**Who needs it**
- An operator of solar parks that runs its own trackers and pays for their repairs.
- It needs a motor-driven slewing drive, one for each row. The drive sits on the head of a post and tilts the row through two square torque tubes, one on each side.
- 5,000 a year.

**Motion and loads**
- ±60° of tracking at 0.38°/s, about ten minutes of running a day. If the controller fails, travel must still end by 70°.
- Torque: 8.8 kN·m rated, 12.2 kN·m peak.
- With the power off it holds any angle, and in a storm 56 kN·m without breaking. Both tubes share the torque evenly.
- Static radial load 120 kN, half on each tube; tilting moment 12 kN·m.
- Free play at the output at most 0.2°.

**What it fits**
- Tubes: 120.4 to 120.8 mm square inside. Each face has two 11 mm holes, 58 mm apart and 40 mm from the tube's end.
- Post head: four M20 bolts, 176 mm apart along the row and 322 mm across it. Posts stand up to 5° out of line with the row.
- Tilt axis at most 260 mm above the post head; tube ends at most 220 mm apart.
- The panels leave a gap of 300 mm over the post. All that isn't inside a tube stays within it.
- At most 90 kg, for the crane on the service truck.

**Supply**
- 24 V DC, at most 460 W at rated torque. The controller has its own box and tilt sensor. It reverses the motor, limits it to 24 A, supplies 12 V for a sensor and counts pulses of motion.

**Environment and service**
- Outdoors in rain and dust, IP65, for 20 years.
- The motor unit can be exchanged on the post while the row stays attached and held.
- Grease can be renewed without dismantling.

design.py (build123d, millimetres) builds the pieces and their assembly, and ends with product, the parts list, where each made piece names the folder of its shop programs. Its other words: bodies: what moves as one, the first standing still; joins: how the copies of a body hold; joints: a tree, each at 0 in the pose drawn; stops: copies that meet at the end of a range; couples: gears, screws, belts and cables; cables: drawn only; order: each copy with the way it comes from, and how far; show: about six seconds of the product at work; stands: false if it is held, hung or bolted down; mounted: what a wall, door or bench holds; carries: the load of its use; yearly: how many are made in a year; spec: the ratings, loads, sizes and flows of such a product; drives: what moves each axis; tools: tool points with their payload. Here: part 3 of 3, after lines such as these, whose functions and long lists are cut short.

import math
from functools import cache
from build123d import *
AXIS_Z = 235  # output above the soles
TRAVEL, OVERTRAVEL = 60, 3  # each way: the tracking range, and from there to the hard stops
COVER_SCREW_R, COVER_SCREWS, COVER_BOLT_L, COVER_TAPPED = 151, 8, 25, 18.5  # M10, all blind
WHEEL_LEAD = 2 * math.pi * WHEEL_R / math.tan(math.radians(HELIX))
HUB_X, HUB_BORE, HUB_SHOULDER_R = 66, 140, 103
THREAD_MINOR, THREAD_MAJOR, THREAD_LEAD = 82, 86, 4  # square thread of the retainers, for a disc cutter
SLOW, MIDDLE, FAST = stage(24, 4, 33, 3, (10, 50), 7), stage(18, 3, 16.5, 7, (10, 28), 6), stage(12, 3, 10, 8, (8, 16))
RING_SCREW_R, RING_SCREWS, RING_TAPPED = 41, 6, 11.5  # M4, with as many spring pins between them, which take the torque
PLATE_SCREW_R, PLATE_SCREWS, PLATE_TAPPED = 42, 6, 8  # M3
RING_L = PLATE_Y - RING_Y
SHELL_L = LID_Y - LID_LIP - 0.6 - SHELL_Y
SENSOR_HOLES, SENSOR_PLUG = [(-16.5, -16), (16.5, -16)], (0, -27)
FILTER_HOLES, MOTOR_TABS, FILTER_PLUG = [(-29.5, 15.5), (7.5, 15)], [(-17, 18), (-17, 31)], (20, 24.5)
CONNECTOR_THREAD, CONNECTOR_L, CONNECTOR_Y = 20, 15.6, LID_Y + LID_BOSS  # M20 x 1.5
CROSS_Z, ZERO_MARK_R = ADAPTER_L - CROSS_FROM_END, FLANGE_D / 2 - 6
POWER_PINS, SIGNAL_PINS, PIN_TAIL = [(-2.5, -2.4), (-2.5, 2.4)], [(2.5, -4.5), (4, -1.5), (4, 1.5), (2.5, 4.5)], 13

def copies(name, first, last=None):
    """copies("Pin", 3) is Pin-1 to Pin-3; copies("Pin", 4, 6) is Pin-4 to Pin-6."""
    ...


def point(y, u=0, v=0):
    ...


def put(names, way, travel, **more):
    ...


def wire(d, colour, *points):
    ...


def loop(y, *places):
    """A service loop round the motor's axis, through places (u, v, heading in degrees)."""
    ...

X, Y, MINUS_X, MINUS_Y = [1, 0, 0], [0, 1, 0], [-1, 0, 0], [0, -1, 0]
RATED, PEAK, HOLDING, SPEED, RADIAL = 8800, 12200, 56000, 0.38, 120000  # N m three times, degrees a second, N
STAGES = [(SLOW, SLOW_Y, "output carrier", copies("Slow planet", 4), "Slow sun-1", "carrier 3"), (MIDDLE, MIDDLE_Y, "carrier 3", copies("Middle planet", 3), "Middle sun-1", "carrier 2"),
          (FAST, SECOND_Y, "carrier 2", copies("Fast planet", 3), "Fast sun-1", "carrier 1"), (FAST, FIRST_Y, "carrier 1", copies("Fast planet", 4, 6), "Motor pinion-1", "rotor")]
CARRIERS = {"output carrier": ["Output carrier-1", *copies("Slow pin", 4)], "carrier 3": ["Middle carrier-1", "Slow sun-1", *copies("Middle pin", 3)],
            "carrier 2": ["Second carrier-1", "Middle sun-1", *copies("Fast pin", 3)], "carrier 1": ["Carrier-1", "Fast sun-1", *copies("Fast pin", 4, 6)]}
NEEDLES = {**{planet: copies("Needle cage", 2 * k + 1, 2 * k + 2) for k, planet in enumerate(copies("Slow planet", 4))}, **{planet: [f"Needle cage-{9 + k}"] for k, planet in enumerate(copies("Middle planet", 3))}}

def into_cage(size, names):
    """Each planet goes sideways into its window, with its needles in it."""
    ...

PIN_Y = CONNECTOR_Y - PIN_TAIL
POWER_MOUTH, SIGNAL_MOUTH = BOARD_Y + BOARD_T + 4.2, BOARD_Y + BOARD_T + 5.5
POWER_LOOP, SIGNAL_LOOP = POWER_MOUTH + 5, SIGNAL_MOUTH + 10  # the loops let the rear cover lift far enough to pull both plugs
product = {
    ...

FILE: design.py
    # 0.85 N m of the motor x 980 x 75% gives the worm 625 N m. For the rated torque it asks 420 at a friction of 0.12 (32%), and 540 at 0.17.
    # The worm locks itself, so there is no brake.
    "drives": [{"joint": "tilt", "by": ["Motor stator-1", "Motor rotor-1"], "rated": RATED, "peak": PEAK, "speed": SPEED, "brake": False}],
    # The payload is the static radial rating, half on each adapter; a row's own weight is far less
    "tools": [{"on": f"Adapter-{k + 1}", "at": [side * (HUB_X + CROSS_Z), 0, AXIS_Z], "payload_kg": round(RADIAL / 2 / 9.81, -2)} for k, side in enumerate((1, -1))],
    "carries": [{"on": copies("Adapter", 2), "newtons": RADIAL}],
    # The controller has a box of its own, with the H-bridge, fuse, inclinometer and the stop button that cuts the motor rail.
    # It ends the travel at 60 degrees by inclinometer and Hall count, holds the current to 24 A (790 N m at the worm), and trips when it stays there.
    # Motor rail: 24 V either way round, 19 A rated, 24 A at the limit: power pins > 2.5 mm2 pair > XT60 plug > filter board > brush terminals.
    # Sensor rail: 12 V, 20 mA: two signal pins > 0.25 mm2 wires > PH plug > sensor board; Hall A and B go back by the other two.
    "cables": [
        *[wire(3.4, colour, [point(POWER_MOUTH, FILTER_PLUG[0] + du, FILTER_PLUG[1] - 9), [0, 0, 1]], *loop(POWER_LOOP, (r, -1, 270), (0, -r, 180), (-r - 4, pin[1] - 8, 90), (-14, pin[1] + 1, 0)), [point(PIN_Y, *pin), Y])
          for colour, du, r, pin in zip(("red", "black"), (3.6, -3.6), (22, 17.5), POWER_PINS[::-1])],
        *[wire(1.1, colour, [point(SIGNAL_MOUTH, SENSOR_PLUG[0] + du, SENSOR_PLUG[1]), Y], *loop(SIGNAL_LOOP, (-r, -5, 90), (3, r + 2, 0), (r, pin[1] + 6, 270), (10, pin[1], 180)), [point(PIN_Y, *pin), Y])
          for colour, du, r, pin in zip(("brown", "blue", "yellow", "green"), (-3, -1, 1, 3), (22.5, 21, 19.5, 18), SIGNAL_PINS)],
        wire(1.5, "black", [point(CONNECTOR_Y + 3.5, 0, 12), [0, 0, -1]], [point(CONNECTOR_Y + 11, 0, 24), Y], [point(CONNECTOR_Y + CONNECTOR_L + 3, 0, 14), [0, 0, 1]],
             [point(CONNECTOR_Y + CONNECTOR_L + 3, 0, 2.5), [0, 0, 1]]),  # the cap's tether
    ],
    # The retainers go in with thread sealant and get their last setting once the wheel is in; grease goes into the housing and each reducer stage
    "order": [
        {"put": ["Housing-1"]},
        put("Shim-1", MINUS_X, 120),
        put("Worm-1", MINUS_Y, 350),
        *[step for k, way in enumerate((MINUS_Y, Y)) for step in (put(f"Worm bearing-{k + 1}", way, 115), put([f"Thrust bearing {part}-{k + 1}" for part in ("rollers", "washer")], way, 70))],
        put("Retainer-1", MINUS_Y, 50, lead=THREAD_LEAD, at=point(0)),
        put("Retainer-2", Y, 50, lead=THREAD_LEAD, at=point(0)),
        {"group": "wheel", "steps": [{"put": ["Wheel-1"]}, *[put([f"Output bearing {ring} ring-{k + 1}" for ring in ("inner", "outer")], way, 50) for k, way in enumerate((X, MINUS_X))]]},
        put("@wheel", MINUS_X, 130, lead=WHEEL_LEAD, at=[0, 0, AXIS_Z]),
        {"group": "cover", "steps": [{"put": ["Cover-1"]}, put("Shim-2", X, 30), put("Cover O-ring-1", X, 25)]},
        put("@cover", MINUS_X, 50),
        put(copies("Cover bolt, thread lock", COVER_SCREWS), MINUS_X, 30),
        put(copies("Lock screw, thread lock", 2), X, 15),
        put("Output seal-1", X, 20),
        put("Output seal-2", MINUS_X, 20),
        put("Input seal-1", Y, 40),
        put("End cap-1", MINUS_Y, 15),
        put("Grease nipple-1", X, 15),
        put("Vent plug-1", MINUS_X, 15),
        put("Outlet plug-1", MINUS_X, 15),
        *[step for k, way in enumerate((X, MINUS_X)) for step in (
            put(copies("Adapter pin", 6 * k + 1, 6 * k + 6), way, 20), put(f"Adapter-{k + 1}", way, 15),
            put(copies("Adapter washer", 8 * k + 1, 8 * k + 8), way, 120), put(copies("Adapter screw, thread lock", 8 * k + 1, 8 * k + 8), way, 160))],
        *[{"group": planet.lower(), "steps": [{"put": [planet]}, *[put(cage, Y, 35) for cage in cages]]} for planet, cages in NEEDLES.items()],
        {"group": "output carrier", "steps": [{"put": ["Output carrier-1"]}, *into_cage(SLOW, copies("Slow planet", 4)), put(copies("Slow pin", 4), Y, 55)]},
        {"group": "carrier 3", "steps": [{"put": ["Middle carrier-1"]}, put("Slow sun-1", MINUS_Y, 15), *into_cage(MIDDLE, copies("Middle planet", 3)), put(copies("Middle pin", 3), Y, 35)]},
        *[{"group": body, "steps": [{"put": CARRIERS[body][:1]}, put(CARRIERS[body][1], MINUS_Y, 15), put(CARRIERS[body][2:], Y, 15)]} for body in ("carrier 2", "carrier 1")],
        {"group": "motor", "steps": [
            {"put": ["Motor stator-1", "Motor rotor-1"]},
            put("Motor pinion-1", MINUS_Y, 20),
            put("Motor plate-1", MINUS_Y, 30),
            put(copies("Motor screw, thread lock", 4), MINUS_Y, 25)]},
        {"group": "rear cover", "steps": [{"put": ["Rear cover-1"]}, put("Connector O-ring-1", Y, 10), put("Connector-1", Y, 20), put("Shell O-ring-2", MINUS_Y, 10)]},
        {"group": "gear motor", "steps": [
            {"put": ["Motor flange-1"]},
            put(["Shaft bearing inner ring-1", "Shaft bearing outer ring-1"], Y, 30),
            put("Bore circlip-1", Y, 15),
            put("Shell O-ring-1", Y, 15),
            put(copies("Ring pin", RING_SCREWS), Y, 10),
            put("@output carrier", Y, 50),
            put("Shaft circlip-1", MINUS_Y, 20),
            put("Ring gear-1", Y, 60),
            put(copies("Ring screw, thread lock", RING_SCREWS), MINUS_Y, 45),
            *[step for k, (size, _, _, names, _, faster) in enumerate(STAGES) for step in (
                *([] if size["cheek"] else [put(names, Y, RING_L)]), put(f"Thrust washer-{k + 1}", Y, RING_L), put("@motor" if faster == "rotor" else f"@{faster}", Y, RING_L))],
            put(copies("Plate screw, thread lock", PLATE_SCREWS), Y, SHELL_L),
            put(["Sensor board-1", "Filter board-1"], Y, 20),
            put(copies("Board screw, thread lock", 4), Y, 20),
            put("Encoder magnet-1", Y, 15),
            put(copies("Pillar", 2), Y, 20),
            put("Motor shell-1", Y, SHELL_L + 10),
            put("@rear cover", Y, 20),
            put(copies("Sealing washer", 2), Y, 15),
            put(copies("Rear screw, thread lock", 2), Y, 20),
            put("Connector cap-1", Y, 15),
            put("Flange O-ring-1", MINUS_Y, 60)]},
        put("Flange dowel-1", Y, 15),
        put("@gear motor", Y, 60),
        put(copies("Flange screw, thread lock", 4), Y, 30),
    ],
    "show": [{"move": {"tilt": TRAVEL}, "seconds": 1.5}, {"move": {"tilt": -TRAVEL}, "seconds": 3, "steady": True}, {"move": {"tilt": 0}, "seconds": 1.5}],
    "stands": False,
    "mounted": ["Housing-1"],
    "spec": {
        "grams": 70000,
        "volts": 24,
        "watts": 460,
        "ip": 65,
        # Holding is the limit before breakage: 424 kN along the worm, 175 kN on a needle bearing, 600 MPa in the worm's root, and half of the torque on each adapter's pins
        "loads": [{"joint": "tilt", "newton_metres": HOLDING}],
    },
}
